**Kick-off: crawling bug robot kit**

A science-kit brand that sells to schools wants a small wheeled bug robot that children build themselves and take home. It should show how a motor's turning becomes a crawl. The brand has it made under contract, 50,000 kits a year, and sells it in class packs. A class has to finish in one lesson with what schools own.

**What it must do**
- Crawl across 1 m of smooth table or hard floor in 15 s or less, lifting its nose by at least 25 mm at each step.
- Run on 3 V from AA cells (IEC LR6: up to 14.5 mm across and 50.5 mm long) for 5 hours a set.
- Survive a child holding a foot still with fresh cells in.
- Take a 25 N push on a cell as it is pressed home.

**Limits**
- The finished bug stands and moves within a tray 160 mm long, 120 mm wide and 140 mm high.
- 130 g at most with cells, so that a fall from a desk does little harm.
- Dry indoor use; kits may lie in a cupboard for years.
- For ages 8 and up, to EN 71-1. No sharp point may be exposed on the finished bug.
- Built in 90 minutes with a small screwdriver and wood glue. No soldering, sawing or drilling by the child.

**Cost and making**
The aim is €2.40 a kit, packed, without cells. The maker is a small toy and craft-kit works. The budget pays for one new mould tool and no more, and the packing line has no soldering bench.

It needs a face that children like. It needs no steering and no controller.

**Design reasoning**

## What the crawl asks for

The nose must rise 25 mm at every step, so something at the front has to change its height above the table while it pushes. I allow about 115 g with cells. About half hangs on the lifting foot, say 0.6 N. The other cases are a stalled motor and a 25 N push on a cell.

## One motor, two thrown feet

| Layout | At the brief's limits | Result |
|---|---|---|
| Plain driven wheels | Nose lift is zero | Does not crawl |
| Off-centre front wheels, opposed | A 25 mm lift needs 25 mm of offset, so wheels over 50 mm across | Needs its own mould besides the rear wheel's |
| One motor for each front leg | A second motor adds 30 g: 145 g | Over 130 g |
| One motor, two cranked legs, free rear axle | Lift equals the throw | Chosen |

The throw is 30 mm. With the legs opposed, the crank axis is lowest when both legs lie level and highest when one stands upright, so it rises 30 mm.

The foot can't be a bare wire end. With both legs level, the crank axis is only one foot radius above the table, and the gearbox reaches 11.25 mm below that axis. A 29 mm tyre gives 14.5 mm. After the slight nose-down tilt, 3 mm remains under the gearbox.

The foot is therefore a small wheel, but it must be tight on its wire. A foot that spun freely would roll instead of pushing. One turn carries the bug 2 × (2 × 30 + π × 14.5) = 211 mm.

## Motor and ratio

A standard yellow TT gear motor has a shaft out of both sides, with a 1.8 mm hole in each end. Lifting takes 0.6 N × 30 mm = 0.018 N·m. At 1:120 I estimate 0.08 N·m at stall behind the cells and 40 rpm free. Under load that is about 40 × (1 − 0.018/0.08) = 31 rpm.

A 1:48 unit would stall near 0.032 N·m. Lifting would take over half of that, which is hard on the cells.

## Getting torque into a plain wire

A crank arm on the shaft's flats would be a second moulded part. Instead the leg is one Z of 1.8 mm wire, pushed 7 mm into the shaft's end hole.

Wire to h10 in an H11 hole has up to 0.10 mm of clearance, so a plain wire would turn. Behind a plain 2 mm pilot comes a 2 mm straight knurl of 18 teeth, 1.94 ± 0.02 mm over the crests. It bites by 0.06 to 0.16 mm.

The assembly is laid out with the legs 80° apart. To walk, the child draws the right leg out 5.5 mm, turns it 100° (five teeth) and pushes it home. Both legs then line up with the shaft's flats, which makes the setting easy to see.

## A wheel that is also a foot

All four wheels are the same moulding, and it takes the one tool we may buy. The bore guides the wire at 1.85 mm and grips it in a land of 1.70 ± 0.035 mm, so the fit is 0.025 to 0.135 mm tight. A 0.9 mm floor closes the bore and hides the wire's end. The tyre is a standard O-ring.

## A wooden back in one line

The motor hangs under a plywood spine and the cells lie on top. Along the top, the head block takes 20 mm, the leads and cable tie 22.5 mm and the cell holder 58 mm. That makes 100.5 mm on a 100 mm spine.

The rear axle turns in a 2.3 mm hole through a pine block. At 0.6 N over 1.8 × 20 mm the pressure is 0.02 MPa, so a bush would be money wasted. Two soft collars keep the axle centred, with 0.25 mm of play a side.

Glue would hold poorly on the tail block's end grain, so two screws hold that block. The head block is glued on side grain. It carries only the eyes, so work can go on while the glue dries. Foam pads hold the motor and the cell holder at once.

## Pieces and how they are made

| Piece | Material | Process | What it asks of the shape |
|---|---|---|---|
| Spine | Plywood, 4 mm | Sawn, drilled in a jig | Straight cuts, holes from one face |
| Head and tail blocks | Pine strip, 10 mm | Sawn, drilled in a jig | Constant section, straight holes |
| Legs, axle | Hard-drawn galvanised steel wire, 1.8 mm | Cut and bent; legs also knurled | Straight lengths beside each bend |
| Wheels | HDPE | Injection moulded | 1° draft; two slides for the tyre groove |
| Tyres | NBR O-ring 23 × 2.5 | Bought | A 24 mm seat, 4 % stretch |
| Lead cover | Silicone tube 20 × 22 | Bought, cut to 10 mm | 73 mm round motor and tabs, 16 % stretch |
| Motor, cell holder, collars, pads, tie, screws, eyes | Various | Bought | Standard sizes |

## Leads without solder

The cell holder comes with leads and a knife switch. The child hooks the tinned ends through the motor's tabs and twists them. Swapped leads only make the bug crawl backward.

The slack loops under the cable tie, which passes through the gearbox's upper hole and round the spine. It backs up the motor's foam pad. No lead crosses a moving joint.

The twisted ends would lie bare beside the motor, where a finger could catch them. A 10 mm slice of silicone tube is therefore stretched round the motor over both tabs, and reaches 5 mm past them at each side.

## Building and service

1. Screw the tail block to the spine. This comes first because the cell holder later covers the screws.
2. Stick on the motor, head block and cell holder; connect the leads and draw the tie tight. Stretch the lead cover over the motor's tabs from the rear.
3. Stretch the tyres onto the wheels; fit the axle, collars and rear wheels.
4. Press each leg into its foot flat on the table, then into the shaft.
5. Thread and twist the chenille stem, and push on the foam eyeballs.
6. Stick on the eyes and put in the cells.

Cells lift out without tools. Reaching the tail block's screws means peeling off the holder.

## Check against the brief

| Target | Verdict |
|---|---|
| 1 m in 15 s | To be tested. 4.7 turns at 31 rpm take about 9 s, but feet slip on smooth tables |
| Nose lift 25 mm | Met: 30 mm at the crank axis, legs opposed |
| 3 V, 5 hours | 3 V met with two cells in series. The largest LR6 fits: 14.5 mm in a 14.8 mm cradle, and 53.8 − 50.5 = 3.3 mm is left for the spring. Life to be tested: an estimated 0.2 A × 5 h is 1 Ah, about half of an alkaline AA |
| Held foot | To be tested. The loosest knurl should hold 0.097 N·m against a 0.085 N·m stall on a full 3 V. The motor's heat at its 0.47 A stall isn't shown either, and needs a timed stall on fresh cells |
| 25 N on a cell | Missed with the bug standing; see below |
| 160 × 120 × 140 mm | Met while upright: 142 long with a foot forward, 102 wide, about 120 high with the nose up. The width while leaning is still to be worked out |
| 130 g | Met: about 115 g |
| Dry indoors, long storage | To be tested. The wire is galvanised, but its cut ends and knurls are bare until the kit is built, and tape and tyres age |
| EN 71-1 | To be tested |
| No exposed sharp point | To be tested. The ends of legs, axle and eye stem sit in hubs, shaft or eyeballs, and the leads' twisted ends lie under their cover |
| 90-minute build, school tools | Tools met; the time, and a child's push to seat the legs, to be tested |
| One new mould, no soldering | Met: the wheel's tool only; leads are twisted on |
| €2.40 | Not costed: parts, work and packing must be priced at 50,000 kits a year. One wheel in four places, one wire size, a wooden bearing and a standard motor serve it |

Weak spots, all still open:

- **Cell change.** With a leg lying back and the push at a cell's front end, that foot takes 25 × 50/53 = 23.6 N. Over 30 mm this asks 708 N·mm of a knurl that may hold only 97, so the leg gives way. At the cell's end the push also puts 25/600 + 25 × 26.5/3000 + 25 × 7.5/2000 = 0.36 MPa on the pad's corner. Cells are changed with the bug in the hand and a finger under the holder, which takes the load off pad, legs and axle. Before release the kit needs a rest that carries the holder while cells are pressed in, and the model doesn't have it yet. Its shape has to be worked out: a flat block would rock, because the gearbox hangs 3.5 mm lower than the tail block, and a fork under the holder's sides would meet the leads. To keep the feet off the table at any leg angle, it must also hold the gearbox more than 30 + 14.5 − 11.25 = 33.25 mm up.
- **Lean.** Late in each stroke the weight passes outside the standing foot and rear wheels, and the bug tips until the other foot catches it. I expect about 2 mm left under the gearbox at full pace, and less on tired cells. How much less must be worked out before release; a rear axle further forward, nearer the weight, would reduce the tipping.
- **Foot grip.** The plastic relaxes, so the loosest foot may turn on its wire when the bug is held back. Its relaxed grip has to be set against the tyre's friction, and the hub's 1.8 mm land made longer if it falls short.
- **End grain.** The tail block's screws hold in end grain, with 8 mm of thread. Their pull-out strength in a fall from a desk isn't known yet; if it is too low, the screws must be longer.

design.py (build123d, millimetres) builds the pieces and their assembly, and ends with product, the parts list, where each made piece names the folder of its shop programs. Its other words: bodies: what moves as one, the first standing still; joins: how the copies of a body hold; joints: a tree, each at 0 in the pose drawn; after: joints that move first; holds_by: the pair that keeps a setting, or hand, or load; flexible: thin and springy; stops: copies that meet at the end of a range; rolls: how it runs on the floor; rocks: how it rocks; cables: drawn only; order: each copy with the way it comes from, and how far; show: about six seconds of the product at work; comes_out: pulls right out; along: threaded on before the wire is fixed; in_place: wound, tied or threaded where it sits; yearly: how many are made in a year; spec: the ratings, loads, sizes and flows of such a product; turn: leaves its place by turning; drives: what moves each axis; tolerances: datums, sizes and fits that matter, by piece.

FILE: design.py
"""Crawling kit: a gear motor throws two cranked wire legs, and a free axle trails behind."""

from math import atan2, cos, degrees, hypot, radians, sin, sqrt

from build123d import *


# Places are given on the body: the origin is the middle of the crank axis, x is the bug's left, the nose points to -y.

# Gear motor, to the TT standard: 70 long, 5.4 shaft with flats 3.7 apart and 1.8 end holes, 3 mm holes 17.5 apart
GEARBOX_T, GEARBOX_H = 18.8, 22.5
GEARBOX_FRONT, GEARBOX_REAR, GEARBOX_NOSE_R = -11.3, 26.3, 3.6
GEARBOX_REAR_R, GEARBOX_EDGE_R, GEARBOX_SEAM = 1.5, 0.6, 0.25
MOUNT_Y, MOUNT_PITCH, MOUNT_D = 20.5, 17.5, 3
CASE_SCREW_Y, CASE_SCREW_PITCH, CASE_SCREW_D, CASE_SCREW_WELL = 23, 11.6, 2, 0.5  # their tips lie just under the left face
CASE_SCREW_HEAD_D, CASE_SCREW_HEAD_H = 3.4, 1.4  # sunk in the right face
DIMPLES, DIMPLE_D, DIMPLE_DEPTH = [(-8.5, 8.6), (-8.5, -8.6), (6, 9), (11, -3)], 1.6, 0.3
GATE_MARK, GATE_MARK_D = (4, -6), 2  # on the nose
LUG_Y, LUG_L, LUG_W, LUG_T = -14.3, 5.4, 5.8, 3
PEG_Y, PEG_D, PEG_H = 11, 4, 2  # locating peg on the right side
CRADLE_D, CRADLE_T, CRADLE_REAR = 22.4, 17.2, 36
HOOK_Y, HOOK_L, HOOK_H = 32, 3, 5
CAN_D, CAN_T, CAN_REAR = 20.2, 15.1, 46
END_CAP_L, END_BOSS_D, END_BOSS_L = 4.5, 9, 1.7
TERMINAL_Y, TERMINAL_Z, TERMINAL_L, TERMINAL_W, TERMINAL_EYE, TERMINAL_EYE_D = 48.5, 4, 4, 2, -3, 1  # on the right side
STRAP_FRONT, STRAP_H, STRAP_T = 27.5, 12, 0.8
SHAFT_D, SHAFT_FLATS, SHAFT_L = 5.4, 3.7, 36.8
SHAFT_PLAY, SHAFT_BORE_D, SHAFT_BORE_DEPTH = 0.1, 1.8, 7
CRANK_SPEED, GAIT_STEP = 240, 10

# Wire legs and rear axle: hard-drawn wire of the size of the shaft's end holes, held to h10, so that it slides into them
WIRE_D, WIRE_CHAMFER = SHAFT_BORE_D, 0.3
# Behind a plain pilot each leg has a short straight knurl, rolled to full teeth. Only its crests bite; the heel of the hand seats it.
LEG_PILOT_L, KNURL_L, KNURL_TEETH, KNURL_CREST_D = 2, 2, 18, 1.94
LEAD_IN = 0.3
THROW, LEG_BEND_R = 30, 2 * WIRE_D
LEG_INNER, LEG_OUTER = 16.5, 13  # from each corner to its tip
LEFT_LEG_ANGLE, RIGHT_LEG_ANGLE = 22, -58  # from straight down, toward the tail
# The legs walk opposed, both in line with the shaft's flats: the right one is drawn back onto its pilot, turned five teeth on, and pushed home.
LEG_DRAW, LEG_OPPOSE = SHAFT_BORE_DEPTH - LEG_PILOT_L + 0.5, 180 - (LEFT_LEG_ANGLE - RIGHT_LEG_ANGLE)
AXLE_L = 100

# Wheel; its tyre is an O-ring 23 x 2.5, stretched by 4 % onto the seat so that it grips
TYRE_BORE, TYRE_CORD, TYRE_SEAT = 23, 2.5, 24
WHEEL_D, WHEEL_W, WHEEL_WEB, WHEEL_RECESS_D = 25.4, 3.3, 1.5, 21.4
HUB_D, HUB_H, HUB_FLOOR = 4.4, 4.8, 1
# The bore guides the wire, and grips it only at the bottom, in a land that is gauged to stay tight on the thinnest wire.
HUB_GUIDE_D, HUB_PRESS, HUB_GRIP_L, HUB_GRIP_BAND = WIRE_D + 0.05, 0.1, 1.8, 0.035
RIBS, RIB_W, RIB_H = 4, 0.9, 0.7
GATE_DIMPLE_D, GATE_DIMPLE_DEPTH = 2, 0.1
DRAFT = 1
COLLAR_D, COLLAR_L, COLLAR_EDGE_R, COLLAR_PLAY = 5, 3.5, 0.5, 0.25
COLLAR_BORE = 1.7  # the soft collar stretches over the axle

# Wooden body
SPINE_L, SPINE_W, SPINE_T, SPINE_FRONT = 100, 20, 4, -12
BLOCK_T, BLOCK_EDGE_R = 10, 0.5
HEAD_W, HEAD_L, HEAD_OVERHANG = 18, 24, 4
TAIL_W, TAIL_L = SPINE_W, 20
CROSS_HOLE_D, CROSS_HOLE_END = WIRE_D + 0.5, 5  # bearing for the axle, and way for the stalk
SCREW_D, SCREW_L, SCREW_HEAD_D, SCREW_PITCH = 2, 12, 4, 10  # countersunk wood screws 2 x 12
SCREW_CLEAR_D, SCREW_SINK_D, PILOT_D, PILOT_DEPTH = 2.2, 4.4, 1.3, 10
PAD_L, PAD_W, PAD_T, PAD_CORNER_R = 30, 20, 1, 1
MOTOR_PAD_Y = 12.5

# Holder for two AA cells (IEC LR6)
CELL_D, CELL_L, CELL_PIP_D, CELL_PIP_H = 14.3, 50.3, 5.1, 1.2
HOLDER_L, HOLDER_W, HOLDER_H, HOLDER_Y = 58, 32, 15, 59.5
HOLDER_WALL, HOLDER_FLOOR, HOLDER_SIDE_H, HOLDER_RIB_H, HOLDER_CORNER_R = 1.5, 1.2, 13, 6, 3
CELL_PITCH, CELL_PLAY, CELL_CATCH = 15, 0.5, 0.5
FINGER_NOTCH_L, SIDE_SLOT_L, NOTCH_Z, SIDE_TAB_R = 13, 4.5, 8, 2
EYELET_D, EYELET_BUTTON_D, EYELET_BUTTON_H, EYELET_RIM_D, EYELET_RIM_H, EYELET_BORE = 2, 8, 0.6, 3.6, 0.5, 1.2
SPRING_WIRE, SPRING_BASE_D, SPRING_TIP_D, SPRING_TURNS = 0.6, 7, 4, 3
SPRING_FREE_L, SPRING_BITE = 7, 0.04
STRIP_T, TAG_W, TAG_L, SOLDER_R = 0.4, 4, 3, 1.1
TAG_ANGLE = 20  # up from level
# The minus contact is a plate in a groove inside the front wall, so that only one pole lies bare on that wall.
PLATE_W, PLATE_H, PLATE_Z, PLATE_LIP_W, PLATE_LIP_H, PLATE_LAP = 9, 10, 2.5, 1.5, 1.5, 0.5
LEAD_HOLE_D, LEAD_HOLE_Z = 1.5, 4.5  # for the black lead
BLADE_W, BLADE_L, BLADE_OFFSET = 4, 20, 2  # knife switch on the holder's rear wall
GRIP_L, GRIP_W, GRIP_T, GRIP_PROUD = 6, 5.5, 2, 2
JAW_X, JAW_L, JAW_PINCH, SWITCH_STOP, SWITCH_STOP_Z, SWITCH_OPEN = 4.5, 3, 0.04, 2, 14, 90
LEAD_D = 1.4

# Lead cover: a slice of silicone tube, stretched round the motor over both terminals
COVER_BORE, COVER_T, COVER_L = 20, 1, 10
COVER_OUTLINE = [(CRADLE_T / 2 + STRAP_T, 6.5), (4.5, 9.9), (-4.5, 9.9), (-13, 5.4)]  # upper half of its inside, with room for the leads on the right

# Cable tie 2.5 x 100, its tail left on
TIE_W, TIE_T, TIE_HEAD_L, TIE_HEAD_W, TIE_HEAD_H = 2.5, 1, 4.6, 4.7, 4
TIE_HEAD_RISE = LEAD_D - 0.1  # the strap pins both leads to the spine
TIE_TAIL_L, TIE_TAIL_LEAN, TIE_TAIL_BOW = 40, 3.5, 0.3

# Eyes
STALK_D, STALK_CORE_D = 6, CROSS_HOLE_D - 0.1
TWIST_L, TWIST_D, TWIST_Z = 17, 9, 10
RUFF_D, RUFF_T = 8.6, 2.4  # pile that the left ball has pushed back
BALL_D, BALL_SEAM_W, BALL_SEAM_H = 28, 0.8, 0.2
SOCKET_D, SOCKET_DEPTH = 4, 10  # pierced by the builder; it squeezes the pile by a third
LEFT_BALL, RIGHT_BALL = (20, -2, 36), (-30.5, 3, 39)  # from the middle of the head block's hole
LEFT_LEAN, RIGHT_LEAN = 28, -33  # of the stalk where it enters each ball
LEFT_STALK = [(11, 0, 0.5), (10, -0.5, 4.5), (7, -1.5, 7.5), (1.5, -2.5, 9.5), (-5.5, -2, 12), (-13, 0, 15.5), (-19.5, 2, 21.5)]
RIGHT_STALK = [(-10, 0, 0.5), (-9.5, 0.5, 4.5), (-7, 1.5, 7.5), (-1.5, 2, 10.5), (4.5, 0.5, 14), (10, -1, 18.5)]
LEFT_GAZE, RIGHT_GAZE = (-15, -1), (5, 17)  # to the left, and up
EYE_D, EYE_BACK_T, EYE_RIM_H, EYE_DOME_H, EYE_FILM, EYE_STICKER_D = 18, 0.4, 1, 3.4, 0.3, 10
EYE_FLANGE, PUPIL_D, PUPIL_T = 0.8, 10, 0.6

# Places that follow from the sizes
SPINE_Z = GEARBOX_H / 2 + PAD_T
SPINE_TOP = SPINE_Z + SPINE_T
SPINE_Y = SPINE_FRONT + SPINE_L / 2
AXLE_Y = SPINE_FRONT + SPINE_L - BLOCK_T / 2
AXLE_Z = SPINE_Z - TAIL_L + CROSS_HOLE_END
STALK_Y = SPINE_FRONT - HEAD_OVERHANG + CROSS_HOLE_END
STALK_Z = SPINE_TOP + BLOCK_T / 2
LEG_X = SHAFT_L / 2 - SHAFT_BORE_DEPTH + LEG_INNER
HOLDER_Z = SPINE_TOP + PAD_T
CELL_Z = HOLDER_FLOOR + CELL_D / 2
SPRING_L = HOLDER_L - 2 * (HOLDER_WALL + EYELET_BUTTON_H) - CELL_L  # as fitted: half of its free length
MOTOR_REAR = CAN_REAR + END_CAP_L + END_BOSS_L
TYRE_R = TYRE_SEAT / 2 + TYRE_CORD
FOOT_Y, FOOT_Z = THROW * sin(radians(LEFT_LEG_ANGLE)), -THROW * cos(radians(LEFT_LEG_ANGLE))
PITCH = degrees(atan2(AXLE_Z - FOOT_Z, AXLE_Y - FOOT_Y))  # nose up, on the left foot and both rear wheels
BODY = Pos(0, 0, TYRE_R) * Rot(-PITCH, 0, 0) * Pos(0, -FOOT_Y, -FOOT_Z)

# The leads loop forward under the cable tie, flat on the spine
LEAD_Z = SPINE_TOP + LEAD_D / 2
RED_RUN = [(11.5, 26.6, 26), (14, 25, 23.2), (14.6, 24.4, 20), (13, 24, 17.6), (10.2, 23, LEAD_Z), (8.7, MOUNT_Y, LEAD_Z), (8.7, 16.3, 18.4), (7, 12.3, 21),
           (1, 9.4, 22.3), (-7, 10, 21), (-13, 15, 16.5), (-14, 27, 9), (-12.5, 40, TERMINAL_Z)]
BLACK_RUN = [(-CELL_PITCH / 2, 30, HOLDER_Z + LEAD_HOLE_Z), (-5.5, 27.5, 21.8), (0, 27, 22), (7, 27.5, 22.8), (13, 27.6, 23.2), (16, 27.3, 20.5), (15, 26.6, 17.3),
             (11, 25.7, LEAD_Z), (7.8, 23.8, LEAD_Z), (7, MOUNT_Y, LEAD_Z), (7, 16.5, LEAD_Z), (5.5, 13, 17.8), (0, 11.5, 18), (-6, 11.5, 18), (-12.5, 13.5, 15.5),
             (-15, 19, 9.5), (-15, 28, 2), (-12.5, 40, -TERMINAL_Z)]

ON_FLOOR = (Align.CENTER, Align.CENTER, Align.MIN)


def make_spine():
    with BuildPart() as spine:
        Box(SPINE_W, SPINE_L, SPINE_T, align=ON_FLOOR)
        with Locations((0, AXLE_Y - SPINE_Y, SPINE_T)), GridLocations(SCREW_PITCH, 0, 2, 1):
            CounterSinkHole(SCREW_CLEAR_D / 2, SCREW_SINK_D / 2, counter_sink_angle=90)
    return spine.part


def block(width, length):
    """A length of pine strip, grain along z, with the cross hole on the x axis."""
    with BuildPart() as strip:
        with BuildSketch(Plane.XY.offset(-CROSS_HOLE_END)):
            RectangleRounded(width, BLOCK_T, BLOCK_EDGE_R)
        extrude(amount=length)
        with BuildSketch(Plane.YZ):
            Circle(CROSS_HOLE_D / 2)
        extrude(amount=width, both=True, mode=Mode.SUBTRACT)
    return strip.part


def make_head_block():
    return block(HEAD_W, HEAD_L)


def make_tail_block():
    with BuildPart() as tail:
        add(block(TAIL_W, TAIL_L))
        with Locations((0, 0, TAIL_L - CROSS_HOLE_END)), GridLocations(SCREW_PITCH, 0, 2, 1):
            Hole(PILOT_D / 2, PILOT_DEPTH)
    return tail.part


def make_screw():
    head = (SCREW_HEAD_D - SCREW_D) / 2
    with BuildPart() as screw:
        with BuildSketch(Plane.XZ):
            Polygon((0, 0), (0, -SCREW_L), (0.1, -SCREW_L), (SCREW_D / 2, 1.2 * SCREW_D - SCREW_L), (SCREW_D / 2, -head), (SCREW_HEAD_D / 2, 0), align=None)
        revolve(axis=Axis.Z)
        with PolarLocations(0, 2, angular_range=180):
            Box(SCREW_D, 0.5, 1.6, mode=Mode.SUBTRACT)  # cross recess
    return screw.part


def make_tape_pad():
    with BuildPart() as pad:
        with BuildSketch():
            RectangleRounded(PAD_W, PAD_L, PAD_CORNER_R)
        extrude(amount=PAD_T)
    return pad.part


def make_leg():
    """Turns about the x axis; the foot's end lies a throw below it. The tip in the shaft is knurled to carry the torque."""
    with BuildPart() as leg:
        with BuildLine() as run:
            FilletPolyline((-LEG_INNER, 0, 0), (0, 0, 0), (0, 0, -THROW), (LEG_OUTER, 0, -THROW), radius=LEG_BEND_R)
        with BuildSketch(Plane.YZ.offset(-LEG_INNER)):
            Circle(WIRE_D / 2)
        sweep(path=run.line)
        chamfer(leg.faces().filter_by(GeomType.PLANE).edges(), WIRE_CHAMFER)
    return leg.part


def make_axle():
    with BuildPart() as axle:
        with BuildSketch(Plane.YZ.offset(-AXLE_L / 2)):
            Circle(WIRE_D / 2)
        extrude(amount=AXLE_L)
        chamfer(axle.edges().filter_by(GeomType.CIRCLE), WIRE_CHAMFER)
    return axle.part


def make_wheel():
    """The flat outer face lies on z = 0; the hub points inboard, along +z."""
    with BuildPart() as wheel:
        Cylinder(WHEEL_D / 2, WHEEL_W, align=ON_FLOOR)
        with Locations((0, 0, WHEEL_W / 2)):
            Torus((TYRE_SEAT + TYRE_CORD) / 2, TYRE_CORD / 2, mode=Mode.SUBTRACT)
        with BuildSketch(Plane.XY.offset(WHEEL_W)):
            Circle(WHEEL_RECESS_D / 2)
        extrude(amount=WHEEL_WEB - WHEEL_W, taper=DRAFT, mode=Mode.SUBTRACT)
        with BuildSketch(Plane.XY.offset(WHEEL_WEB)):
            Circle(HUB_D / 2)
        extrude(amount=HUB_H - WHEEL_WEB, taper=DRAFT)
        with BuildSketch(Plane.XY.offset(WHEEL_WEB)), PolarLocations(0, RIBS // 2, angular_range=180):
            Rectangle(WHEEL_RECESS_D + RIB_W, RIB_W)
        extrude(amount=RIB_H)
        roots = wheel.faces().filter_by(Plane.XY).filter_by_position(Axis.Z, WHEEL_WEB - 0.01, WHEEL_WEB + 0.01).edges()
        fillet(roots, WHEEL_WEB / 3)
        with Locations((0, 0, HUB_H)):
            Hole((WIRE_D - HUB_PRESS) / 2, HUB_H - HUB_FLOOR)
            CounterSinkHole(HUB_GUIDE_D / 2, HUB_GUIDE_D / 2 + LEAD_IN, HUB_H - HUB_FLOOR - HUB_GRIP_L, 90)
        Cylinder(GATE_DIMPLE_D / 2, GATE_DIMPLE_DEPTH, align=ON_FLOOR, mode=Mode.SUBTRACT)
    return wheel.part


def make_tyre():
    """As it sits, stretched on the wheel."""
    with BuildPart() as tyre:
        Torus((TYRE_SEAT + TYRE_CORD) / 2, TYRE_CORD / 2)
    return tyre.part


def make_collar():
    with BuildPart() as collar:
        with BuildSketch():
            Circle(COLLAR_D / 2)
        extrude(amount=COLLAR_L, taper=DRAFT)
        fillet(collar.edges().sort_by(Axis.Z)[-1], COLLAR_EDGE_R)
        Cylinder(COLLAR_BORE / 2, COLLAR_L, align=ON_FLOOR, mode=Mode.SUBTRACT)
        chamfer(collar.edges().filter_by(GeomType.CIRCLE).sort_by(SortBy.RADIUS)[:2], LEAD_IN)
    return collar.part


def across(y):
    """A sketch plane square to the spine at y, with x to the left and y up; it extrudes toward the nose."""
    return Plane.XZ.offset(-y)


def flatted(y, d, flats):
    """The section of a motor can or its cradle."""
    with BuildSketch(across(y)) as section:
        Circle(d / 2)
        Rectangle(flats, d, mode=Mode.INTERSECT)
    return section.sketch


def make_gearbox():
    with BuildPart() as case:
        with BuildSketch(Plane.YZ) as side:
            with Locations(((GEARBOX_FRONT + GEARBOX_REAR) / 2, 0)):
                Rectangle(GEARBOX_REAR - GEARBOX_FRONT, GEARBOX_H)
            fillet(vertices().group_by(Axis.X)[0], GEARBOX_NOSE_R)
            fillet(vertices().group_by(Axis.X)[-1], GEARBOX_REAR_R)
        extrude(amount=GEARBOX_T / 2, both=True)
        fillet(case.faces().filter_by(Axis.X).edges(), GEARBOX_EDGE_R)
        with BuildSketch(Plane.YZ):  # the seam between the two halves
            Rectangle(2 * GEARBOX_REAR - 2 * GEARBOX_REAR_R, 2 * GEARBOX_H)
            offset(side.sketch_local, amount=-GEARBOX_SEAM, mode=Mode.SUBTRACT)
        extrude(amount=GEARBOX_SEAM / 2, both=True, mode=Mode.SUBTRACT)
        with BuildSketch(across(GEARBOX_FRONT)), Locations(GATE_MARK):
            Circle(GATE_MARK_D / 2)
        extrude(amount=-DIMPLE_DEPTH, mode=Mode.SUBTRACT)
        with BuildSketch(Plane.YZ):  # front lug
            with Locations(((LUG_Y + GEARBOX_FRONT + 1) / 2, 0)):
                Rectangle(GEARBOX_FRONT + 1 - LUG_Y, LUG_W)
            with Locations((LUG_Y, 0)):
                RectangleRounded(LUG_L, LUG_W, LUG_T / 2)
                Circle(MOUNT_D / 2, mode=Mode.SUBTRACT)
        extrude(amount=LUG_T / 2, both=True)
        extrude(flatted(CRADLE_REAR, CRADLE_D, CRADLE_T), amount=CRADLE_REAR - GEARBOX_REAR)
        extrude(flatted(CRADLE_REAR, CAN_D, CAN_T), amount=CRADLE_REAR - GEARBOX_REAR, mode=Mode.SUBTRACT)
        with Locations((0, HOOK_Y, 0)), GridLocations(CRADLE_T + 1, 0, 2, 1):
            Box(1, HOOK_L, HOOK_H)  # hooks for the strap
        with BuildSketch(Plane.YZ):
            Circle((SHAFT_D + SHAFT_PLAY) / 2)
            with Locations((MOUNT_Y, 0)), GridLocations(0, MOUNT_PITCH, 1, 2):
                Circle(MOUNT_D / 2)
        extrude(amount=GEARBOX_T, both=True, mode=Mode.SUBTRACT)
        with Locations(Plane.ZY.offset(GEARBOX_T / 2)), Locations((0, CASE_SCREW_Y)), GridLocations(CASE_SCREW_PITCH, 0, 2, 1):
            CounterBoreHole(CASE_SCREW_D / 2, CASE_SCREW_HEAD_D / 2 + 0.1, CASE_SCREW_HEAD_H)
        with BuildSketch(Plane.YZ.offset(GEARBOX_T / 2)):
            with Locations(*DIMPLES):
                Circle(DIMPLE_D / 2)
        extrude(amount=-DIMPLE_DEPTH, mode=Mode.SUBTRACT)
        with BuildSketch(Plane.YZ.offset(-GEARBOX_T / 2)):
            with Locations((PEG_Y, 0)):
                Circle(PEG_D / 2)
        extrude(amount=-PEG_H)
    return case.part


def make_case_screw():
    """Closes the gearbox; z = 0 is the top of its head."""
    with BuildPart() as screw:
        with BuildSketch():
            Circle(CASE_SCREW_HEAD_D / 2)
        extrude(amount=-CASE_SCREW_HEAD_H)
        fillet(screw.edges().sort_by(Axis.Z)[-1], CASE_SCREW_HEAD_H / 2)
        with BuildSketch():
            Circle(CASE_SCREW_D / 2)
        extrude(amount=CASE_SCREW_WELL - GEARBOX_T)
        with PolarLocations(0, 2, angular_range=180):
            Box(CASE_SCREW_D, 0.5, 1.6, mode=Mode.SUBTRACT)  # cross recess
    return screw.part


def make_motor_can():
    with BuildPart() as can:
        extrude(flatted(CAN_REAR, CAN_D, CAN_T), amount=CAN_REAR - GEARBOX_REAR)
    return can.part


def make_motor_cap():
    with BuildPart() as cap:
        extrude(flatted(CAN_REAR + END_CAP_L, CAN_D, CAN_T), amount=END_CAP_L)
        chamfer(cap.faces().sort_by(Axis.Y)[-1].edges(), 0.5)
        with BuildSketch(across(MOTOR_REAR)):
            Circle(END_BOSS_D / 2)
        extrude(amount=END_BOSS_L)
    return cap.part


def make_terminal():
    with BuildPart() as tab:
        with BuildSketch(across(STRIP_T / 2)):
            Rectangle(TERMINAL_L, TERMINAL_W, align=(Align.MAX, Align.CENTER))
            with Locations((TERMINAL_EYE, 0)):
                Circle(TERMINAL_EYE_D / 2, mode=Mode.SUBTRACT)
        extrude(amount=STRIP_T)
    return tab.part


def make_motor_strap():
    with BuildPart() as strap:
        with BuildSketch():
            with Locations((0, STRAP_FRONT)):
                Rectangle(CRADLE_T + 2 * STRAP_T, MOTOR_REAR + STRAP_T - STRAP_FRONT, align=(Align.CENTER, Align.MIN))
                fillet(vertices().group_by(Axis.Y)[-1], 1 + STRAP_T)
            with Locations((0, MOTOR_REAR)):
                RectangleRounded(CRADLE_T, MOTOR_REAR, 1, align=(Align.CENTER, Align.MAX), mode=Mode.SUBTRACT)
        extrude(amount=STRAP_H / 2, both=True)
        with Locations((0, HOOK_Y - HOOK_L / 2, 0)):  # windows that catch the hooks
            Box(2 * CRADLE_T, 2 * HOOK_L, HOOK_H + 1, align=(Align.CENTER, Align.MIN, Align.CENTER), mode=Mode.SUBTRACT)
        with Locations((-CRADLE_T / 2, TERMINAL_Y, 0)):  # window for the tabs
            Box(3 * STRAP_T, TERMINAL_W, 2 * TERMINAL_Z + TERMINAL_W + STRIP_T, mode=Mode.SUBTRACT)
    return strap.part


def make_output_shaft():
    with BuildPart() as shaft:
        with BuildSketch(Plane.YZ.offset(-SHAFT_L / 2)):
            Circle(SHAFT_D / 2)
        extrude(amount=SHAFT_L)
        chamfer(shaft.edges().filter_by(GeomType.CIRCLE), LEAD_IN)
        with GridLocations(SHAFT_L, SHAFT_FLATS + SHAFT_D, 2, 2):  # two flats at each end
            Box(SHAFT_L - GEARBOX_T - 0.6, SHAFT_D, 2 * SHAFT_D, mode=Mode.SUBTRACT)
        with Locations(Plane.YZ.offset(SHAFT_L / 2), Plane.ZY.offset(SHAFT_L / 2)):
            Hole(SHAFT_BORE_D / 2, SHAFT_BORE_DEPTH)
        chamfer([e for e in shaft.faces().filter_by(Axis.X).edges().filter_by(GeomType.CIRCLE) if e.radius < SHAFT_FLATS / 2 and abs(e.arc_center.X) > SHAFT_L / 2 - 1], LEAD_IN)
    return shaft.part


def make_cell_holder():
    room = HOLDER_L - 2 * HOLDER_WALL
    with BuildPart() as tray:
        with BuildSketch(across(0)):
            Rectangle(HOLDER_W, HOLDER_H, align=(Align.CENTER, Align.MIN))
            fillet(vertices().group_by(Axis.Y)[-1], HOLDER_CORNER_R)
            fillet(vertices().group_by(Axis.Y)[0], 1)
        extrude(amount=HOLDER_L / 2, both=True)
        with BuildSketch(across(0)):  # two cradles with a low rib between them; the side walls curl over the cells
            with Locations((0, CELL_Z)):
                Rectangle(2 * HOLDER_W, HOLDER_H, align=(Align.CENTER, Align.MIN))
                SlotCenterToCenter(CELL_PITCH, HOLDER_W - CELL_PITCH, mode=Mode.SUBTRACT)
            with Locations((0, CELL_Z + CELL_PLAY / 2)), GridLocations(CELL_PITCH, 0, 2, 1):
                Circle((CELL_D + CELL_PLAY) / 2)
            with Locations((0, HOLDER_RIB_H)):
                Rectangle(CELL_PITCH + CELL_D - 2 * CELL_CATCH, HOLDER_H, align=(Align.CENTER, Align.MIN))
            with Locations((0, HOLDER_SIDE_H)):
                Rectangle(2 * HOLDER_W, HOLDER_H, align=(Align.CENTER, Align.MIN))
        extrude(amount=room / 2, both=True, mode=Mode.SUBTRACT)
        with BuildSketch(Plane.YZ):  # finger notch and slots, which leave four sprung side tabs
            with Locations((0, NOTCH_Z)):
                Rectangle(room, HOLDER_H, align=(Align.CENTER, Align.MIN))
            tab = room / 2 - SIDE_SLOT_L - FINGER_NOTCH_L / 2
            with Locations((0, HOLDER_SIDE_H)), GridLocations(FINGER_NOTCH_L + tab, 0, 2, 1):
                RectangleRounded(tab, HOLDER_SIDE_H, SIDE_TAB_R, align=(Align.CENTER, Align.MAX), mode=Mode.SUBTRACT)
        extrude(amount=HOLDER_W, both=True, mode=Mode.SUBTRACT)
        with BuildSketch(across(room / 2)):
            with Locations((0, CELL_Z)), GridLocations(CELL_PITCH, 0, 2, 1):
                Circle(EYELET_D / 2)
        extrude(amount=-HOLDER_WALL, mode=Mode.SUBTRACT)
        with BuildSketch(across(-room / 2)):
            with Locations((CELL_PITCH / 2, CELL_Z)):
                Circle(EYELET_D / 2)
            with Locations((-CELL_PITCH / 2, LEAD_HOLE_Z)):
                Circle(LEAD_HOLE_D / 2)
        extrude(amount=HOLDER_WALL, mode=Mode.SUBTRACT)
        with BuildSketch(across(-room / 2)):  # two lips and a groove for the minus plate
            with Locations((-CELL_PITCH / 2, HOLDER_FLOOR)), GridLocations(PLATE_W + PLATE_LIP_W - 2 * PLATE_LAP, 0, 2, 1):
                Rectangle(PLATE_LIP_W, PLATE_Z + PLATE_H - HOLDER_FLOOR, align=(Align.CENTER, Align.MIN))
        extrude(amount=-PLATE_LIP_H)
        with BuildSketch(across(-room / 2)), Locations((-CELL_PITCH / 2, PLATE_Z)):
            Rectangle(PLATE_W, HOLDER_H, align=(Align.CENTER, Align.MIN))
        extrude(amount=-EYELET_BUTTON_H, mode=Mode.SUBTRACT)
        with BuildSketch(across(HOLDER_L / 2)):  # stop for the open switch
            with Locations((CELL_PITCH / 2 + BLADE_W / 2, SWITCH_STOP_Z)):
                Rectangle(SWITCH_STOP, SWITCH_STOP, align=(Align.MIN, Align.MAX))
        extrude(amount=-BLADE_OFFSET - 2 * STRIP_T)
    return tray.part


def make_eyelet():
    """Riveted through an end wall and a strip; z = 0 is the wall's inner face, and the button faces the cell."""
    grip = HOLDER_WALL + STRIP_T
    with BuildPart() as eyelet:
        Cylinder(EYELET_BUTTON_D / 2, EYELET_BUTTON_H, align=ON_FLOOR)
        with Locations((0, 0, -grip - EYELET_RIM_H)):
            Cylinder(EYELET_RIM_D / 2, EYELET_RIM_H, align=ON_FLOOR)
            Cylinder(EYELET_D / 2, grip + EYELET_RIM_H, align=ON_FLOOR)
            Cylinder(EYELET_BORE / 2, grip, align=ON_FLOOR, mode=Mode.SUBTRACT)
        fillet(eyelet.edges().filter_by(GeomType.CIRCLE).group_by(Axis.Z)[0], EYELET_RIM_H / 2)
    return eyelet.part


def make_contact_plate():
    """Stands in its groove, as thick as an eyelet's button; the black lead is soldered to its back."""
    with BuildPart() as plate:
        with BuildSketch(across(0)):
            Rectangle(PLATE_W, PLATE_H, align=(Align.CENTER, Align.MIN))
        extrude(amount=-EYELET_BUTTON_H)
    return plate.part


def make_contact_spring():
    """Conical, fixed on the minus plate or an eyelet's button, and pressed back from SPRING_FREE_L by the cell's base."""
    base = Vector(SPRING_BASE_D / 2, 0, SPRING_WIRE / 2 - SPRING_BITE)
    tip = Vector(SPRING_TIP_D / 2, 0, SPRING_L - base.Z)
    steps = 12 * SPRING_TURNS
    with BuildPart() as spring:
        with BuildLine():
            coil = Spline(*[(base + (tip - base) * k / steps).rotate(Axis.Z, 30 * k) for k in range(steps + 1)])
        with BuildSketch(Plane(coil @ 0, z_dir=coil % 0)):
            Circle(SPRING_WIRE / 2)
        sweep(path=coil)
    return spring.part


def make_solder_tag():
    with BuildPart() as tag:
        with BuildSketch():
            SlotCenterPoint((TAG_L / 2, 0), (TAG_L, 0), TAG_W)
            Circle(EYELET_D / 2, mode=Mode.SUBTRACT)
        extrude(amount=STRIP_T)
        with Locations((TAG_L, 0)):  # the bead of solder on the red lead
            Sphere(SOLDER_R, arc_size2=0, align=(Align.CENTER, Align.CENTER, Align.MAX))
    return tag.part


def make_switch_jaw():
    """Riveted to the rear wall at the origin; its fork opens upward and pinches the blade."""
    gap = STRIP_T - JAW_PINCH
    with BuildPart() as jaw:
        with BuildSketch(across(0)):
            with Locations((-BLADE_W / 2, -BLADE_W / 2 - STRIP_T)):
                Rectangle(BLADE_W / 2 + JAW_X + JAW_L / 2, BLADE_W + 2 * STRIP_T, align=(Align.MIN, Align.MIN))
            Circle(EYELET_D / 2, mode=Mode.SUBTRACT)
        extrude(amount=-STRIP_T)
        with BuildSketch(Plane.YZ.offset(JAW_X)):
            with Locations((0, -BLADE_W / 2)):
                Rectangle(BLADE_OFFSET + STRIP_T, STRIP_T, align=(Align.MIN, Align.MAX))
            with Locations((BLADE_OFFSET + STRIP_T / 2, -BLADE_W / 2 - STRIP_T)), GridLocations(gap + STRIP_T, 0, 2, 1):
                Rectangle(STRIP_T, BLADE_W + STRIP_T, align=(Align.CENTER, Align.MIN))
        extrude(amount=JAW_L / 2, both=True)
    return jaw.part


def make_switch_blade():
    """Pivots on the eyelet at the origin, and is joggled away from the wall."""
    foot, knee = -0.6 * BLADE_W, -1.1 * BLADE_W
    with BuildPart() as blade:
        with BuildSketch():
            Polygon((0, 0), (0, STRIP_T), (foot + STRIP_T / 2, STRIP_T), (knee + STRIP_T / 2, BLADE_OFFSET + STRIP_T), (-BLADE_L, BLADE_OFFSET + STRIP_T),
                    (-BLADE_L, BLADE_OFFSET), (knee, BLADE_OFFSET), (foot, 0), align=None)
        extrude(amount=BLADE_W / 2, both=True)
        with BuildSketch(across(STRIP_T)):
            Circle(BLADE_W / 2)
        extrude(amount=STRIP_T)
        with BuildSketch(across(STRIP_T)):
            Circle(EYELET_D / 2 + 0.03)
        extrude(amount=STRIP_T, mode=Mode.SUBTRACT)
    return blade.part


def make_switch_grip():
    """Sits on the blade's tip, which lies at the origin."""
    with BuildPart() as grip:
        with Locations((GRIP_L / 2 - GRIP_PROUD, 0, 0)):
            Box(GRIP_L, GRIP_T, GRIP_W)
        fillet(grip.edges(), GRIP_T / 4)
        Box(GRIP_L, STRIP_T, BLADE_W, align=(Align.MIN, Align.CENTER, Align.CENTER), mode=Mode.SUBTRACT)
    return grip.part


def make_cell():
    with BuildPart() as cell:
        Cylinder(CELL_D / 2, CELL_L - CELL_PIP_H, align=ON_FLOOR)
        chamfer(cell.edges().filter_by(GeomType.CIRCLE), 0.4)
        Cylinder(CELL_PIP_D / 2, CELL_L, align=ON_FLOOR)
    return cell.part


def make_cable_tie():
    """Drawn through the gearbox's upper hole, which is the x axis, and round the spine and the leads."""
    side, top = SPINE_W / 2, SPINE_TOP - MOUNT_PITCH / 2
    seat = sqrt(MOUNT_D**2 - TIE_W**2) / 2  # the strap's edges bear on the hole here
    neck = top + TIE_HEAD_RISE
    inside = [(side, seat), (side, neck), (side - TIE_HEAD_L, neck), (-side, top), (-side, seat)]
    with BuildPart() as tie:
        with BuildSketch(across(0)):
            Polygon(*inside, align=None)
            offset(amount=TIE_T)
            Polygon(*inside, align=None, mode=Mode.SUBTRACT)
            with BuildLine():  # the tail, tapered to its tip
                root, tip = Vector(side, neck), Vector(side + TIE_TAIL_LEAN, neck + TIE_HEAD_H + TIE_TAIL_L)
                middle = (root + tip) / 2 + Vector(TIE_TAIL_BOW, 0)
                ThreePointArc(root + (TIE_T, 0), middle + (TIE_T, 0), tip + (TIE_T / 2, 0))
                Line(tip + (TIE_T / 2, 0), tip)
                ThreePointArc(tip, middle, root)
                Line(root, root + (TIE_T, 0))
            make_face()
        extrude(amount=TIE_W / 2, both=True)
        with BuildSketch(across(0)):
            with Locations((side + TIE_T / 2, neck)):
                RectangleRounded(TIE_HEAD_L, TIE_HEAD_H, 0.7, align=(Align.CENTER, Align.MIN))
        extrude(amount=TIE_HEAD_W / 2, both=True)
    return tie.part


def make_lead_cover():
    """As it sits, stretched round the motor and the leads' twisted ends."""
    rear = TERMINAL_Y + COVER_L / 2
    inside = COVER_OUTLINE + [(x, -z) for x, z in reversed(COVER_OUTLINE)]
    with BuildPart() as cover:
        with BuildSketch(across(rear)):
            Polygon(*inside, align=None)
            offset(amount=COVER_T)
            Polygon(*inside, align=None, mode=Mode.SUBTRACT)
        extrude(amount=COVER_L)
        extrude(flatted(rear, CAN_D, CAN_T), amount=COVER_L, mode=Mode.SUBTRACT)  # it bears on the can above and below
    return cover.part


def leaning(angle):
    return Vector(sin(radians(angle)), 0, cos(radians(angle)))


def strand(points, ball, lean):
    """One half of the stalk: up the block's side, across the top and into the other side's ball."""
    way = leaning(lean)
    mouth = Vector(ball) - way * (BALL_D / 2)
    with BuildPart() as half:
        with BuildLine() as run:
            Spline(*points, mouth, tangents=[(0, 0, 1), way], tangent_scalars=(1, 1))
            Line(mouth, mouth + way * SOCKET_DEPTH)
        with BuildSketch(Plane(points[0])):
            Circle(STALK_D / 2)
        sweep(path=run.line)
        with Locations(points[0]):
            Sphere(STALK_D / 2, arc_size2=0, align=(Align.CENTER, Align.CENTER, Align.MAX))
    return half.part


def make_stalk():
    """A chenille stem, threaded through the head block, whose hole is the x axis, and twisted above it."""
    with BuildPart() as stalk:
        with BuildSketch(Plane.XY.offset(TWIST_Z)):
            Ellipse(TWIST_L / 2, TWIST_D / 2)
            split(bisect_by=Plane.XZ)
        revolve(axis=Axis((0, 0, TWIST_Z), (1, 0, 0)))
        add(strand(LEFT_STALK, RIGHT_BALL, RIGHT_LEAN))
        add(strand(RIGHT_STALK, LEFT_BALL, LEFT_LEAN))
        with Locations(Plane(Vector(LEFT_BALL) - leaning(LEFT_LEAN) * (BALL_D + RUFF_T - 1) / 2, z_dir=leaning(LEFT_LEAN))):
            Torus((RUFF_D - RUFF_T) / 2, RUFF_T / 2)
        Box(HEAD_W, 2 * BLOCK_T, BLOCK_T, mode=Mode.SUBTRACT)  # the pile lies flat against the wood
        with BuildSketch(Plane.YZ):
            Circle(STALK_CORE_D / 2)
        extrude(amount=HEAD_W / 2 + 1, both=True)
    return stalk.part


def make_eyeball():
    """The socket opens toward -z."""
    with BuildPart() as ball:
        Sphere(BALL_D / 2)
        Cylinder(BALL_D / 2 + BALL_SEAM_H, BALL_SEAM_W)
        with Locations(Plane.YX.offset(BALL_D / 2)):
            Hole(SOCKET_D / 2, SOCKET_DEPTH)
    return ball.part


def make_eye_back():
    """The white backing, with the sticker that clings to the ball below z = 0."""
    with BuildPart() as back:
        with BuildSketch():
            Circle(EYE_STICKER_D / 2)
        extrude(amount=-2)
        with Locations((0, 0, -BALL_D / 2)):
            Sphere(BALL_D / 2, rotation=(90, 0, 0), mode=Mode.SUBTRACT)
        Cylinder(EYE_D / 2, EYE_BACK_T, align=ON_FLOOR)
    return back.part


def make_eye_dome():
    with BuildPart() as dome:
        Cylinder(EYE_D / 2, EYE_FILM, align=ON_FLOOR)  # the flange that is sealed to the backing
        for film, mode in ((0, Mode.ADD), (EYE_FILM, Mode.SUBTRACT)):
            r = EYE_D / 2 - EYE_FLANGE - film
            with BuildSketch(Plane.XZ):
                with BuildLine():
                    EllipticalCenterArc((0, EYE_RIM_H), r, EYE_DOME_H - EYE_RIM_H - film, start_angle=0, arc_size=90)
                    Polyline((0, EYE_DOME_H - film), (0, 0), (r, 0), (r, EYE_RIM_H))
                make_face()
            revolve(axis=Axis.Z, mode=mode)
    return dome.part


def make_pupil():
    with BuildPart() as pupil:
        Cylinder(PUPIL_D / 2, PUPIL_T, align=ON_FLOOR)
    return pupil.part


# Where things sit
SPINE = BODY * Pos(0, SPINE_Y, SPINE_Z)
HEAD = BODY * Pos(0, STALK_Y, STALK_Z)
AXLE = BODY * Pos(0, AXLE_Y, AXLE_Z)
HOLDER = BODY * Pos(0, HOLDER_Y, HOLDER_Z)
SWITCH = HOLDER * Pos(CELL_PITCH / 2, HOLDER_L / 2, CELL_Z)
LEGS = [BODY * Rot(LEFT_LEG_ANGLE, 0, 0) * Pos(LEG_X, 0, 0), BODY * Rot(RIGHT_LEG_ANGLE, 0, 0) * Rot(0, 0, 180) * Pos(LEG_X, 0, 0)]
AXLE_SIDES = [AXLE, AXLE * Rot(0, 0, 180)]
WIRE_TIPS = [leg * Pos(LEG_OUTER, 0, -THROW) for leg in LEGS] + [side * Pos(AXLE_L / 2, 0, 0) for side in AXLE_SIDES]
WHEELS = [tip * Pos(HUB_FLOOR, 0, 0) * Rot(0, -90, 0) for tip in WIRE_TIPS]
BALLS = [HEAD * Pos(LEFT_BALL) * Rot(0, LEFT_LEAN, 0), HEAD * Pos(RIGHT_BALL) * Rot(0, RIGHT_LEAN, 0)]
EYES = [HEAD * Pos(ball) * Rot(0, 0, turn) * Rot(90 - up, 0, 0) * Pos(0, 0, BALL_D / 2) for ball, (turn, up) in ((LEFT_BALL, LEFT_GAZE), (RIGHT_BALL, RIGHT_GAZE))]
# Contacts on the end walls, z toward the cell: left front +, right front -, left rear -, right rear +
CONTACTS = [HOLDER * Pos(side * CELL_PITCH / 2, end * (HOLDER_L / 2 - HOLDER_WALL), CELL_Z) * Rot(90 * end, 0, 0) for end in (-1, 1) for side in (1, -1)]
TAG = CONTACTS[0] * Pos(0, 0, -HOLDER_WALL - STRIP_T) * Rot(0, 0, -TAG_ANGLE)
PLATE = HOLDER * Pos(-CELL_PITCH / 2, HOLDER_WALL - HOLDER_L / 2, PLATE_Z)


def spot(place, *point):
    return list((place * Pos(*point)).position) if point else list(place.position)


def way(place, *direction):
    return list((place * Pos(*direction)).position - place.position)


def lead(finish, start, tab_z, points):
    """A lead from the holder's front wall, in a loop under the cable tie and down the right side to a motor terminal."""
    run = [start, *(spot(BODY, *p) for p in points), spot(BODY, TERMINAL_EYE - CAN_T / 2, TERMINAL_Y - STRIP_T / 2, tab_z)]
    heads = [(Vector(run[min(k + 1, len(run) - 1)]) - Vector(run[max(k - 1, 0)])).normalized() for k in range(len(run))]
    return {"d": LEAD_D, "finish": finish, "through": [["body", p, list(h)] for p, h in zip(run, heads)]}


def stance(crank):
    """With the legs opposed, the lower foot carries the nose: the body's pitch, the span from that foot to the rear axle."""
    legs = [radians(LEFT_LEG_ANGLE + crank + turn) for turn in (0, 180)]
    feet = [(AXLE_Y - THROW * sin(leg), AXLE_Z + THROW * cos(leg)) for leg in legs]
    return max((degrees(atan2(rise, run)), hypot(run, rise), foot) for foot, (run, rise) in enumerate(feet))


def gait(turns):
    """The bug's way, step by step: the foot that is down rolls on and draws the rear axle after it, and the nose rises and sinks about that axle."""
    steps, travel = [], 0
    for crank in range(1, 360 * turns + 1):
        (last_pitch, last_span, last_foot), (pitch, span, foot) = stance(crank - 1), stance(crank)
        if foot == last_foot:
            travel += TYRE_R * radians(1 + last_pitch - pitch) + last_span - span
        if crank % GAIT_STEP == 0:
            rock = PITCH - pitch
            steps.append({"crank": crank, "roll": round(travel - TYRE_R * radians(rock), 1), "rock": round(rock, 1)})
    return steps

if __name__ == "__main__":
    leg, wheel, tyre, collar, pad, screw = make_leg(), make_wheel(), make_tyre(), make_collar(), make_tape_pad(), make_screw()
    case_screw, tab, eyelet, spring, cell = make_case_screw(), make_terminal(), make_eyelet(), make_contact_spring(), make_cell()
    ball, back, dome, pupil = make_eyeball(), make_eye_back(), make_eye_dome(), make_pupil()
    assembly = Compound(children=[
        SPINE * make_spine(),  # Spine-1
        HEAD * Rot(-90, 0, 0) * make_head_block(),  # Head block-1
        AXLE * make_tail_block(),  # Tail block-1
        *[BODY * Pos(side * SCREW_PITCH / 2, AXLE_Y, SPINE_TOP - (SCREW_SINK_D - SCREW_HEAD_D) / 2) * screw for side in (1, -1)],  # Screw
        BODY * Pos(0, MOTOR_PAD_Y, GEARBOX_H / 2) * pad,  # Tape pad-1
        BODY * Pos(0, HOLDER_Y, SPINE_TOP) * pad,  # Tape pad-2
        BODY * make_gearbox(),  # Gearbox-1
        *[BODY * Pos(-GEARBOX_T / 2, CASE_SCREW_Y, side * CASE_SCREW_PITCH / 2) * Rot(0, -90, 0) * case_screw for side in (1, -1)],  # Case screw
        BODY * make_motor_can(),  # Motor can-1
        BODY * make_motor_cap(),  # Motor cap-1
        *[BODY * Pos(-CAN_T / 2, TERMINAL_Y, side * TERMINAL_Z) * tab for side in (1, -1)],  # Terminal
        BODY * make_motor_strap(),  # Motor strap-1
        BODY * Rot(LEFT_LEG_ANGLE, 0, 0) * make_output_shaft(),  # Output shaft-1
        *[place * leg for place in LEGS],  # Leg
        AXLE * make_axle(),  # Axle-1
        *[side * Pos(TAIL_W / 2 + COLLAR_PLAY, 0, 0) * Rot(0, 90, 0) * collar for side in AXLE_SIDES],  # Collar
        *[place * wheel for place in WHEELS],  # Wheel
        *[place * Pos(0, 0, WHEEL_W / 2) * tyre for place in WHEELS],  # Tyre
        HOLDER * make_cell_holder(),  # Cell holder-1
        *[place * eyelet for place in (CONTACTS[0], *CONTACTS[2:])],  # Eyelet
        PLATE * make_contact_plate(),  # Contact plate-1
        *[place * Pos(0, 0, EYELET_BUTTON_H) * spring for place in CONTACTS[1:3]],  # Contact spring
        TAG * make_solder_tag(),  # Solder tag-1
        SWITCH * Pos(-CELL_PITCH, 0, 0) * make_switch_jaw(),  # Switch jaw-1
        SWITCH * make_switch_blade(),  # Switch blade-1
        SWITCH * Pos(-BLADE_L, BLADE_OFFSET + STRIP_T / 2, 0) * make_switch_grip(),  # Switch grip-1
        *[place * Pos(0, 0, EYELET_BUTTON_H + SPRING_L) * cell for place in (CONTACTS[2], CONTACTS[1])],  # Cell
        BODY * Pos(0, MOUNT_Y, MOUNT_PITCH / 2) * make_cable_tie(),  # Cable tie-1
        BODY * make_lead_cover(),  # Lead cover-1
        HEAD * make_stalk(),  # Stalk-1
        *[place * ball for place in BALLS],  # Eyeball
        *[place * back for place in EYES],  # Eye back
        *[place * Pos(0, 0, EYE_BACK_T) * dome for place in EYES],  # Eye dome
        *[place * Pos(0, PUPIL_D / 2 + EYE_FILM + EYE_FLANGE - EYE_D / 2, EYE_BACK_T) * pupil for place in EYES],  # Pupil
    ])

GEAR_MOTOR = f"yellow toy gear motor, TT type with cradle and strap, 1:120, 3-6 V, 0.5 A at 3 V, double shaft with end holes {SHAFT_BORE_D} H11"
CELL_HOLDER = "battery holder 2 x AA with knife switch, 58 x 32 x 15, leads, 3 V 1 A"
WIGGLE_EYE = "self-adhesive wiggle eye 18"
NOSE_DIPS = [step["rock"] for step in gait(1)]
LEFT, RIGHT, UP, DOWN = way(BODY, 1, 0, 0), way(BODY, -1, 0, 0), way(BODY, 0, 0, 1), way(BODY, 0, 0, -1)

product = {
    "name": "Crawling kit",
    "yearly": 50000,
    "pieces": {
        "Spine": {"folder": "spine", "material": "plywood", "finish": "plywood"},
        "Head block": {"folder": "head_block", "material": "pine", "finish": "pine"},
        "Tail block": {"folder": "tail_block", "material": "pine", "finish": "pine"},
        "Leg": {"folder": "leg", "material": "spring steel", "finish": "galvanised steel"},  # hard-drawn C45 wire of 1300 MPa, bought galvanised
        "Axle": {"folder": "axle", "material": "spring steel", "finish": "galvanised steel"},  # from the same coil
        "Wheel": {"folder": "wheel", "material": "HDPE", "finish": "#f1f0e8 plastic"},
        "Tape pad": {"bought": f"double-sided adhesive foam pad {PAD_W} x {PAD_L} x {PAD_T}", "material": "foam", "finish": "white foam", "grams": 0.1},
        "Collar": {"bought": f"soft axle sleeve for model wire, {COLLAR_D} x {COLLAR_L}, bore {COLLAR_BORE}", "material": "TPE", "finish": "#f2600c plastic", "grams": 0.07},
        "Eyeball": {"bought": f"craft ball {BALL_D}, expanded polystyrene", "material": "foam", "finish": "white foam", "grams": 0.3},
        "Screw": {"bought": "WOOD 2x12"},
        "Tyre": {"bought": f"O-ring {TYRE_BORE} x {TYRE_CORD}, NBR 70, as a tyre", "material": "rubber NBR", "finish": "black rubber"},
        "Gearbox": {"bought": GEAR_MOTOR, "material": "abs", "finish": "#e6d214 plastic", "grams": 11},
        "Case screw": {"bought": GEAR_MOTOR, "material": "steel", "finish": "blackened steel", "grams": 0.4},
        "Motor can": {"bought": GEAR_MOTOR, "material": "zinc steel", "finish": "zinc steel", "grams": 15},
        "Motor cap": {"bought": GEAR_MOTOR, "material": "nylon", "finish": "#d8d6c8 plastic", "grams": 1.8},
        "Terminal": {"bought": GEAR_MOTOR, "material": "copper", "finish": "copper", "grams": 0.02},
        "Motor strap": {"bought": GEAR_MOTOR, "material": "pc", "finish": "clear", "grams": 0.4, "flexible": True},
        "Output shaft": {"bought": GEAR_MOTOR, "material": "nylon", "finish": "white plastic", "grams": 1},
        "Cell holder": {"bought": CELL_HOLDER, "material": "ABS", "finish": "black plastic", "grams": 7},
        "Eyelet": {"bought": CELL_HOLDER, "material": "brass", "finish": "brass", "grams": 0.15},
        "Contact plate": {"bought": CELL_HOLDER, "material": "steel, nickel plated", "finish": "nickel", "grams": 0.4},
        "Contact spring": {"bought": CELL_HOLDER, "material": "spring steel, nickel plated", "finish": "nickel", "grams": 0.15, "flexible": True},
        "Solder tag": {"bought": CELL_HOLDER, "material": "brass, tinned", "finish": "nickel", "grams": 0.06},
        "Switch jaw": {"bought": CELL_HOLDER, "material": "phosphor bronze", "finish": "brass", "grams": 0.2, "flexible": True},
        "Switch blade": {"bought": CELL_HOLDER, "material": "brass", "finish": "brass", "grams": 0.3},
        "Switch grip": {"bought": CELL_HOLDER, "material": "PP", "finish": "black plastic", "grams": 0.1},
        "Cell": {"bought": "CELL AA", "finish": "white paint", "grams": 23},  # alkaline, in a white sleeve
        "Cable tie": {"bought": "cable tie 2.5 x 100, nylon, 80 N", "material": "pa66", "finish": "#e8e4d0 plastic", "grams": 0.4, "flexible": True},
        "Lead cover": {"bought": f"silicone tube {COVER_BORE} x {COVER_BORE + 2 * COVER_T}, cut {COVER_L} long", "material": "silicone rubber", "finish": "black rubber", "grams": 0.8},
        "Stalk": {"bought": "chenille stem 6 x 150, cloth pile on twisted wire", "material": "chenille cloth", "finish": "#e3d010 felt", "grams": 0.7},
        "Eye back": {"bought": WIGGLE_EYE, "material": "PVC", "finish": "white plastic", "grams": 0.15},
        "Eye dome": {"bought": WIGGLE_EYE, "material": "PET", "finish": "clear", "grams": 0.15},
        "Pupil": {"bought": WIGGLE_EYE, "material": "PVC", "finish": "black plastic", "grams": 0.05},  # loose under its dome, drawn where it comes to rest
    },
    "bodies": {
        "body": ["Spine-1"],
        "crank": ["Output shaft-1", "Leg-1", "Wheel-1", "Tyre-1"],
        "right leg": ["Leg-2", "Wheel-2", "Tyre-2"],
        "rear axle": ["Axle-1", "Collar-1", "Collar-2", "Wheel-3", "Wheel-4", "Tyre-3", "Tyre-4"],
        "switch": ["Switch blade-1", "Switch grip-1"],
    },
    "joins": [
        ["Head block-1", "Spine-1", "glue"],
        ["Tape pad-1", "Spine-1", "glue"], ["Tape pad-1", "Gearbox-1", "glue"],  # both pads hold by their own adhesive
        ["Tape pad-2", "Spine-1", "glue"], ["Tape pad-2", "Cell holder-1", "glue"],
        ["Cable tie-1", "Gearbox-1", "tie"], ["Cable tie-1", "Spine-1", "tie"],  # drawn tight and locked by its ratchet
        ["Stalk-1", "Head block-1", "tie"],
        ["Lead cover-1", "Motor can-1", "press"], ["Lead cover-1", "Motor cap-1", "press"],  # by its own stretch
        ["Leg-1", "Output shaft-1", "press"],
        *[[f"Wheel-{k}", f"Leg-{k}", "press"] for k in (1, 2)],
        *[[f"Wheel-{k}", "Axle-1", "press"] for k in (3, 4)],
        *[[f"Collar-{k}", "Axle-1", "press"] for k in (1, 2)],
        *[[f"Tyre-{k}", f"Wheel-{k}", "press"] for k in (1, 2, 3, 4)],  # stretched over the rim into the groove
        *[[f"Cell-{k}", "Cell holder-1", "snap"] for k in (1, 2)],
        *[[f"Eyeball-{k}", "Stalk-1", "press"] for k in (1, 2)],
        *[[f"Eye back-{k}", f"Eyeball-{k}", "glue"] for k in (1, 2)],  # by the eye's own sticker
    ],
    "joints": [
        {"name": "crank", "type": "hinge", "on": "body", "moves": "crank", "at": spot(BODY), "axis": LEFT},
        {"name": "right leg", "type": "turn-slide", "on": "crank", "moves": "right leg", "at": spot(BODY, -SHAFT_L / 2, 0, 0), "axis": RIGHT,
         "range": {"slide": [0, LEG_DRAW], "turn": [0, LEG_OPPOSE]}, "after": {"right leg.slide": LEG_DRAW}, "comes_out": True, "holds_by": ["Leg-2", "Output shaft-1"]},
        {"name": "rear axle", "type": "hinge", "on": "body", "moves": "rear axle", "at": spot(AXLE), "axis": LEFT},
        {"name": "switch", "type": "hinge", "on": "body", "moves": "switch", "at": spot(SWITCH), "axis": way(BODY, 0, 1, 0), "range": [0, SWITCH_OPEN],
         "holds_by": ["Switch jaw-1", "Switch blade-1"]},
    ],
    "stops": [
        {"joint": "switch", "at": 0, "between": ["Switch blade-1", "Switch jaw-1"]},
        {"joint": "switch", "at": SWITCH_OPEN, "between": ["Switch blade-1", "Cell holder-1"]},
    ],
    "drives": [{"joint": "crank", "by": ["Gearbox-1", "Output shaft-1"], "rated": 0.021, "peak": 0.08, "speed": CRANK_SPEED, "brake": False}],
    # The opposed feet carry the nose in turn: it rocks on the rear tyres twice a turn, and at its pace the gearbox stays 2 clear of the floor.
    "rolls": {"along": [0, -1, 0], "wheels": [["rear axle", "Tyre-3"], ["rear axle", "Tyre-4"]]},
    "rocks": {"axis": LEFT, "centre": spot(AXLE), "range": [min(NOSE_DIPS), max(NOSE_DIPS)]},
    # One rail: 3 V from two alkaline AA cells, 0.2 A crawling and 0.47 A stalled, on the holder's own leads; no driver, brake, encoder or sensor.
    # Left cell + > eyelet > tag > red lead > upper tab > motor > lower tab > black lead > plate > spring > right cell > jaw > blade > spring > left cell -.
    # The leads' tinned ends are hooked through the tabs' eyes and twisted tight. The knife switch is the stop: it cuts the only drive.
    "cables": [lead("red pvc", spot(TAG, TAG_L, 0, -SOLDER_R), TERMINAL_Z, RED_RUN),
               lead("black pvc", spot(PLATE, 0, 0, LEAD_HOLE_Z - PLATE_Z), -TERMINAL_Z, BLACK_RUN)],
    "order": [
        {"put": ["Spine-1"]},
        {"put": ["Tail block-1"], "from": DOWN, "travel": 20},
        {"put": ["Screw-1", "Screw-2"], "from": UP, "travel": 20},
        {"put": ["Tape pad-1"], "from": DOWN, "travel": 10},
        {"put": ["Gearbox-1", "Case screw-1", "Case screw-2", "Motor can-1", "Motor cap-1", "Terminal-1", "Terminal-2", "Motor strap-1", "Output shaft-1"], "from": DOWN, "travel": 30},
        {"put": ["Head block-1"], "from": UP, "travel": 15},
        {"put": ["Tape pad-2"], "from": UP, "travel": 10},
        {"put": ["Cell holder-1", "Eyelet-1", "Eyelet-2", "Eyelet-3", "Contact plate-1", "Contact spring-1", "Contact spring-2", "Solder tag-1",
                 "Switch jaw-1", "Switch blade-1", "Switch grip-1"], "from": UP, "travel": 25},
        {"put": ["Cable tie-1"], "in_place": "threaded"},  # once the leads are hooked on and laid
        {"put": ["Lead cover-1"], "from": way(BODY, 0, 1, 0), "travel": 15},  # over the motor's free end, ahead of the tail block
        {"put": ["Axle-1"], "from": LEFT, "travel": 70},
        {"put": ["Collar-1"], "from": LEFT, "travel": 45},
        {"put": ["Collar-2"], "from": RIGHT, "travel": 45},
        *[step for k, side in ((3, LEFT), (4, RIGHT)) for step in (
            {"group": f"wheel {k}", "steps": [{"put": [f"Wheel-{k}"]}, {"put": [f"Tyre-{k}"], "from": side, "travel": 10}]},
            {"put": [f"@wheel {k}"], "from": side, "travel": 15})],
        # A foot lies flat on the table while its loose leg is pushed in; each push is at the bend in line with the tip, so no wire is levered.
        *[step for k, side, inboard in ((1, LEFT, RIGHT), (2, RIGHT, LEFT)) for step in (
            {"group": f"leg {k}", "steps": [{"put": [f"Wheel-{k}"]}, {"put": [f"Tyre-{k}"], "from": side, "travel": 10}, {"put": [f"Leg-{k}"], "from": inboard, "travel": 10}]},
            {"put": [f"@leg {k}"], "from": side, "travel": 15})],
        {"put": ["Stalk-1"], "in_place": "wound"},
        *[{"put": [f"Eyeball-{k}"], "from": way(place, 0, 0, 1), "travel": 20} for k, place in enumerate(BALLS, 1)],
        *[{"put": [f"Eye back-{k}", f"Eye dome-{k}", f"Pupil-{k}"], "from": way(place, 0, 0, 1), "travel": 15} for k, place in enumerate(EYES, 1)],
        {"put": ["Cell-1", "Cell-2"], "from": UP, "travel": 25},  # base first against the spring, with the switch open
    ],
    "show": [{"move": {"right leg.slide": LEG_DRAW}, "seconds": 0.2}, {"move": {"right leg.turn": LEG_OPPOSE}, "seconds": 0.6}, {"move": {"right leg.slide": 0}, "seconds": 0.2},
             *({"move": step, "seconds": GAIT_STEP / CRANK_SPEED, "steady": True} for step in gait(3)), {"move": {"switch": SWITCH_OPEN}, "seconds": 0.6}],
    "tolerances": {
        "Wheel": {"features": [{"at": [(WIRE_D - HUB_PRESS) / 2, 0, HUB_FLOOR + HUB_GRIP_L / 2], "size": [-HUB_GRIP_BAND, HUB_GRIP_BAND]}]},
        "Leg": {"features": [{"at": [x, WIRE_D / 2, z], "size": "h10"} for x, z in ((-LEG_INNER / 2, 0), (LEG_OUTER / 2, -THROW))]},
        "Axle": {"features": [{"at": [0, WIRE_D / 2, 0], "size": "h10"}]},
    },
    "spec": {
        "grams": 115,
        "volts": 3, "run_hours": 5,
        "loads": [{"on": "Cell-1", "newtons": 25}, {"joint": "crank", "newton_metres": 0.085}],  # a hand pressing a cell home; a stall on fresh cells
    },
}
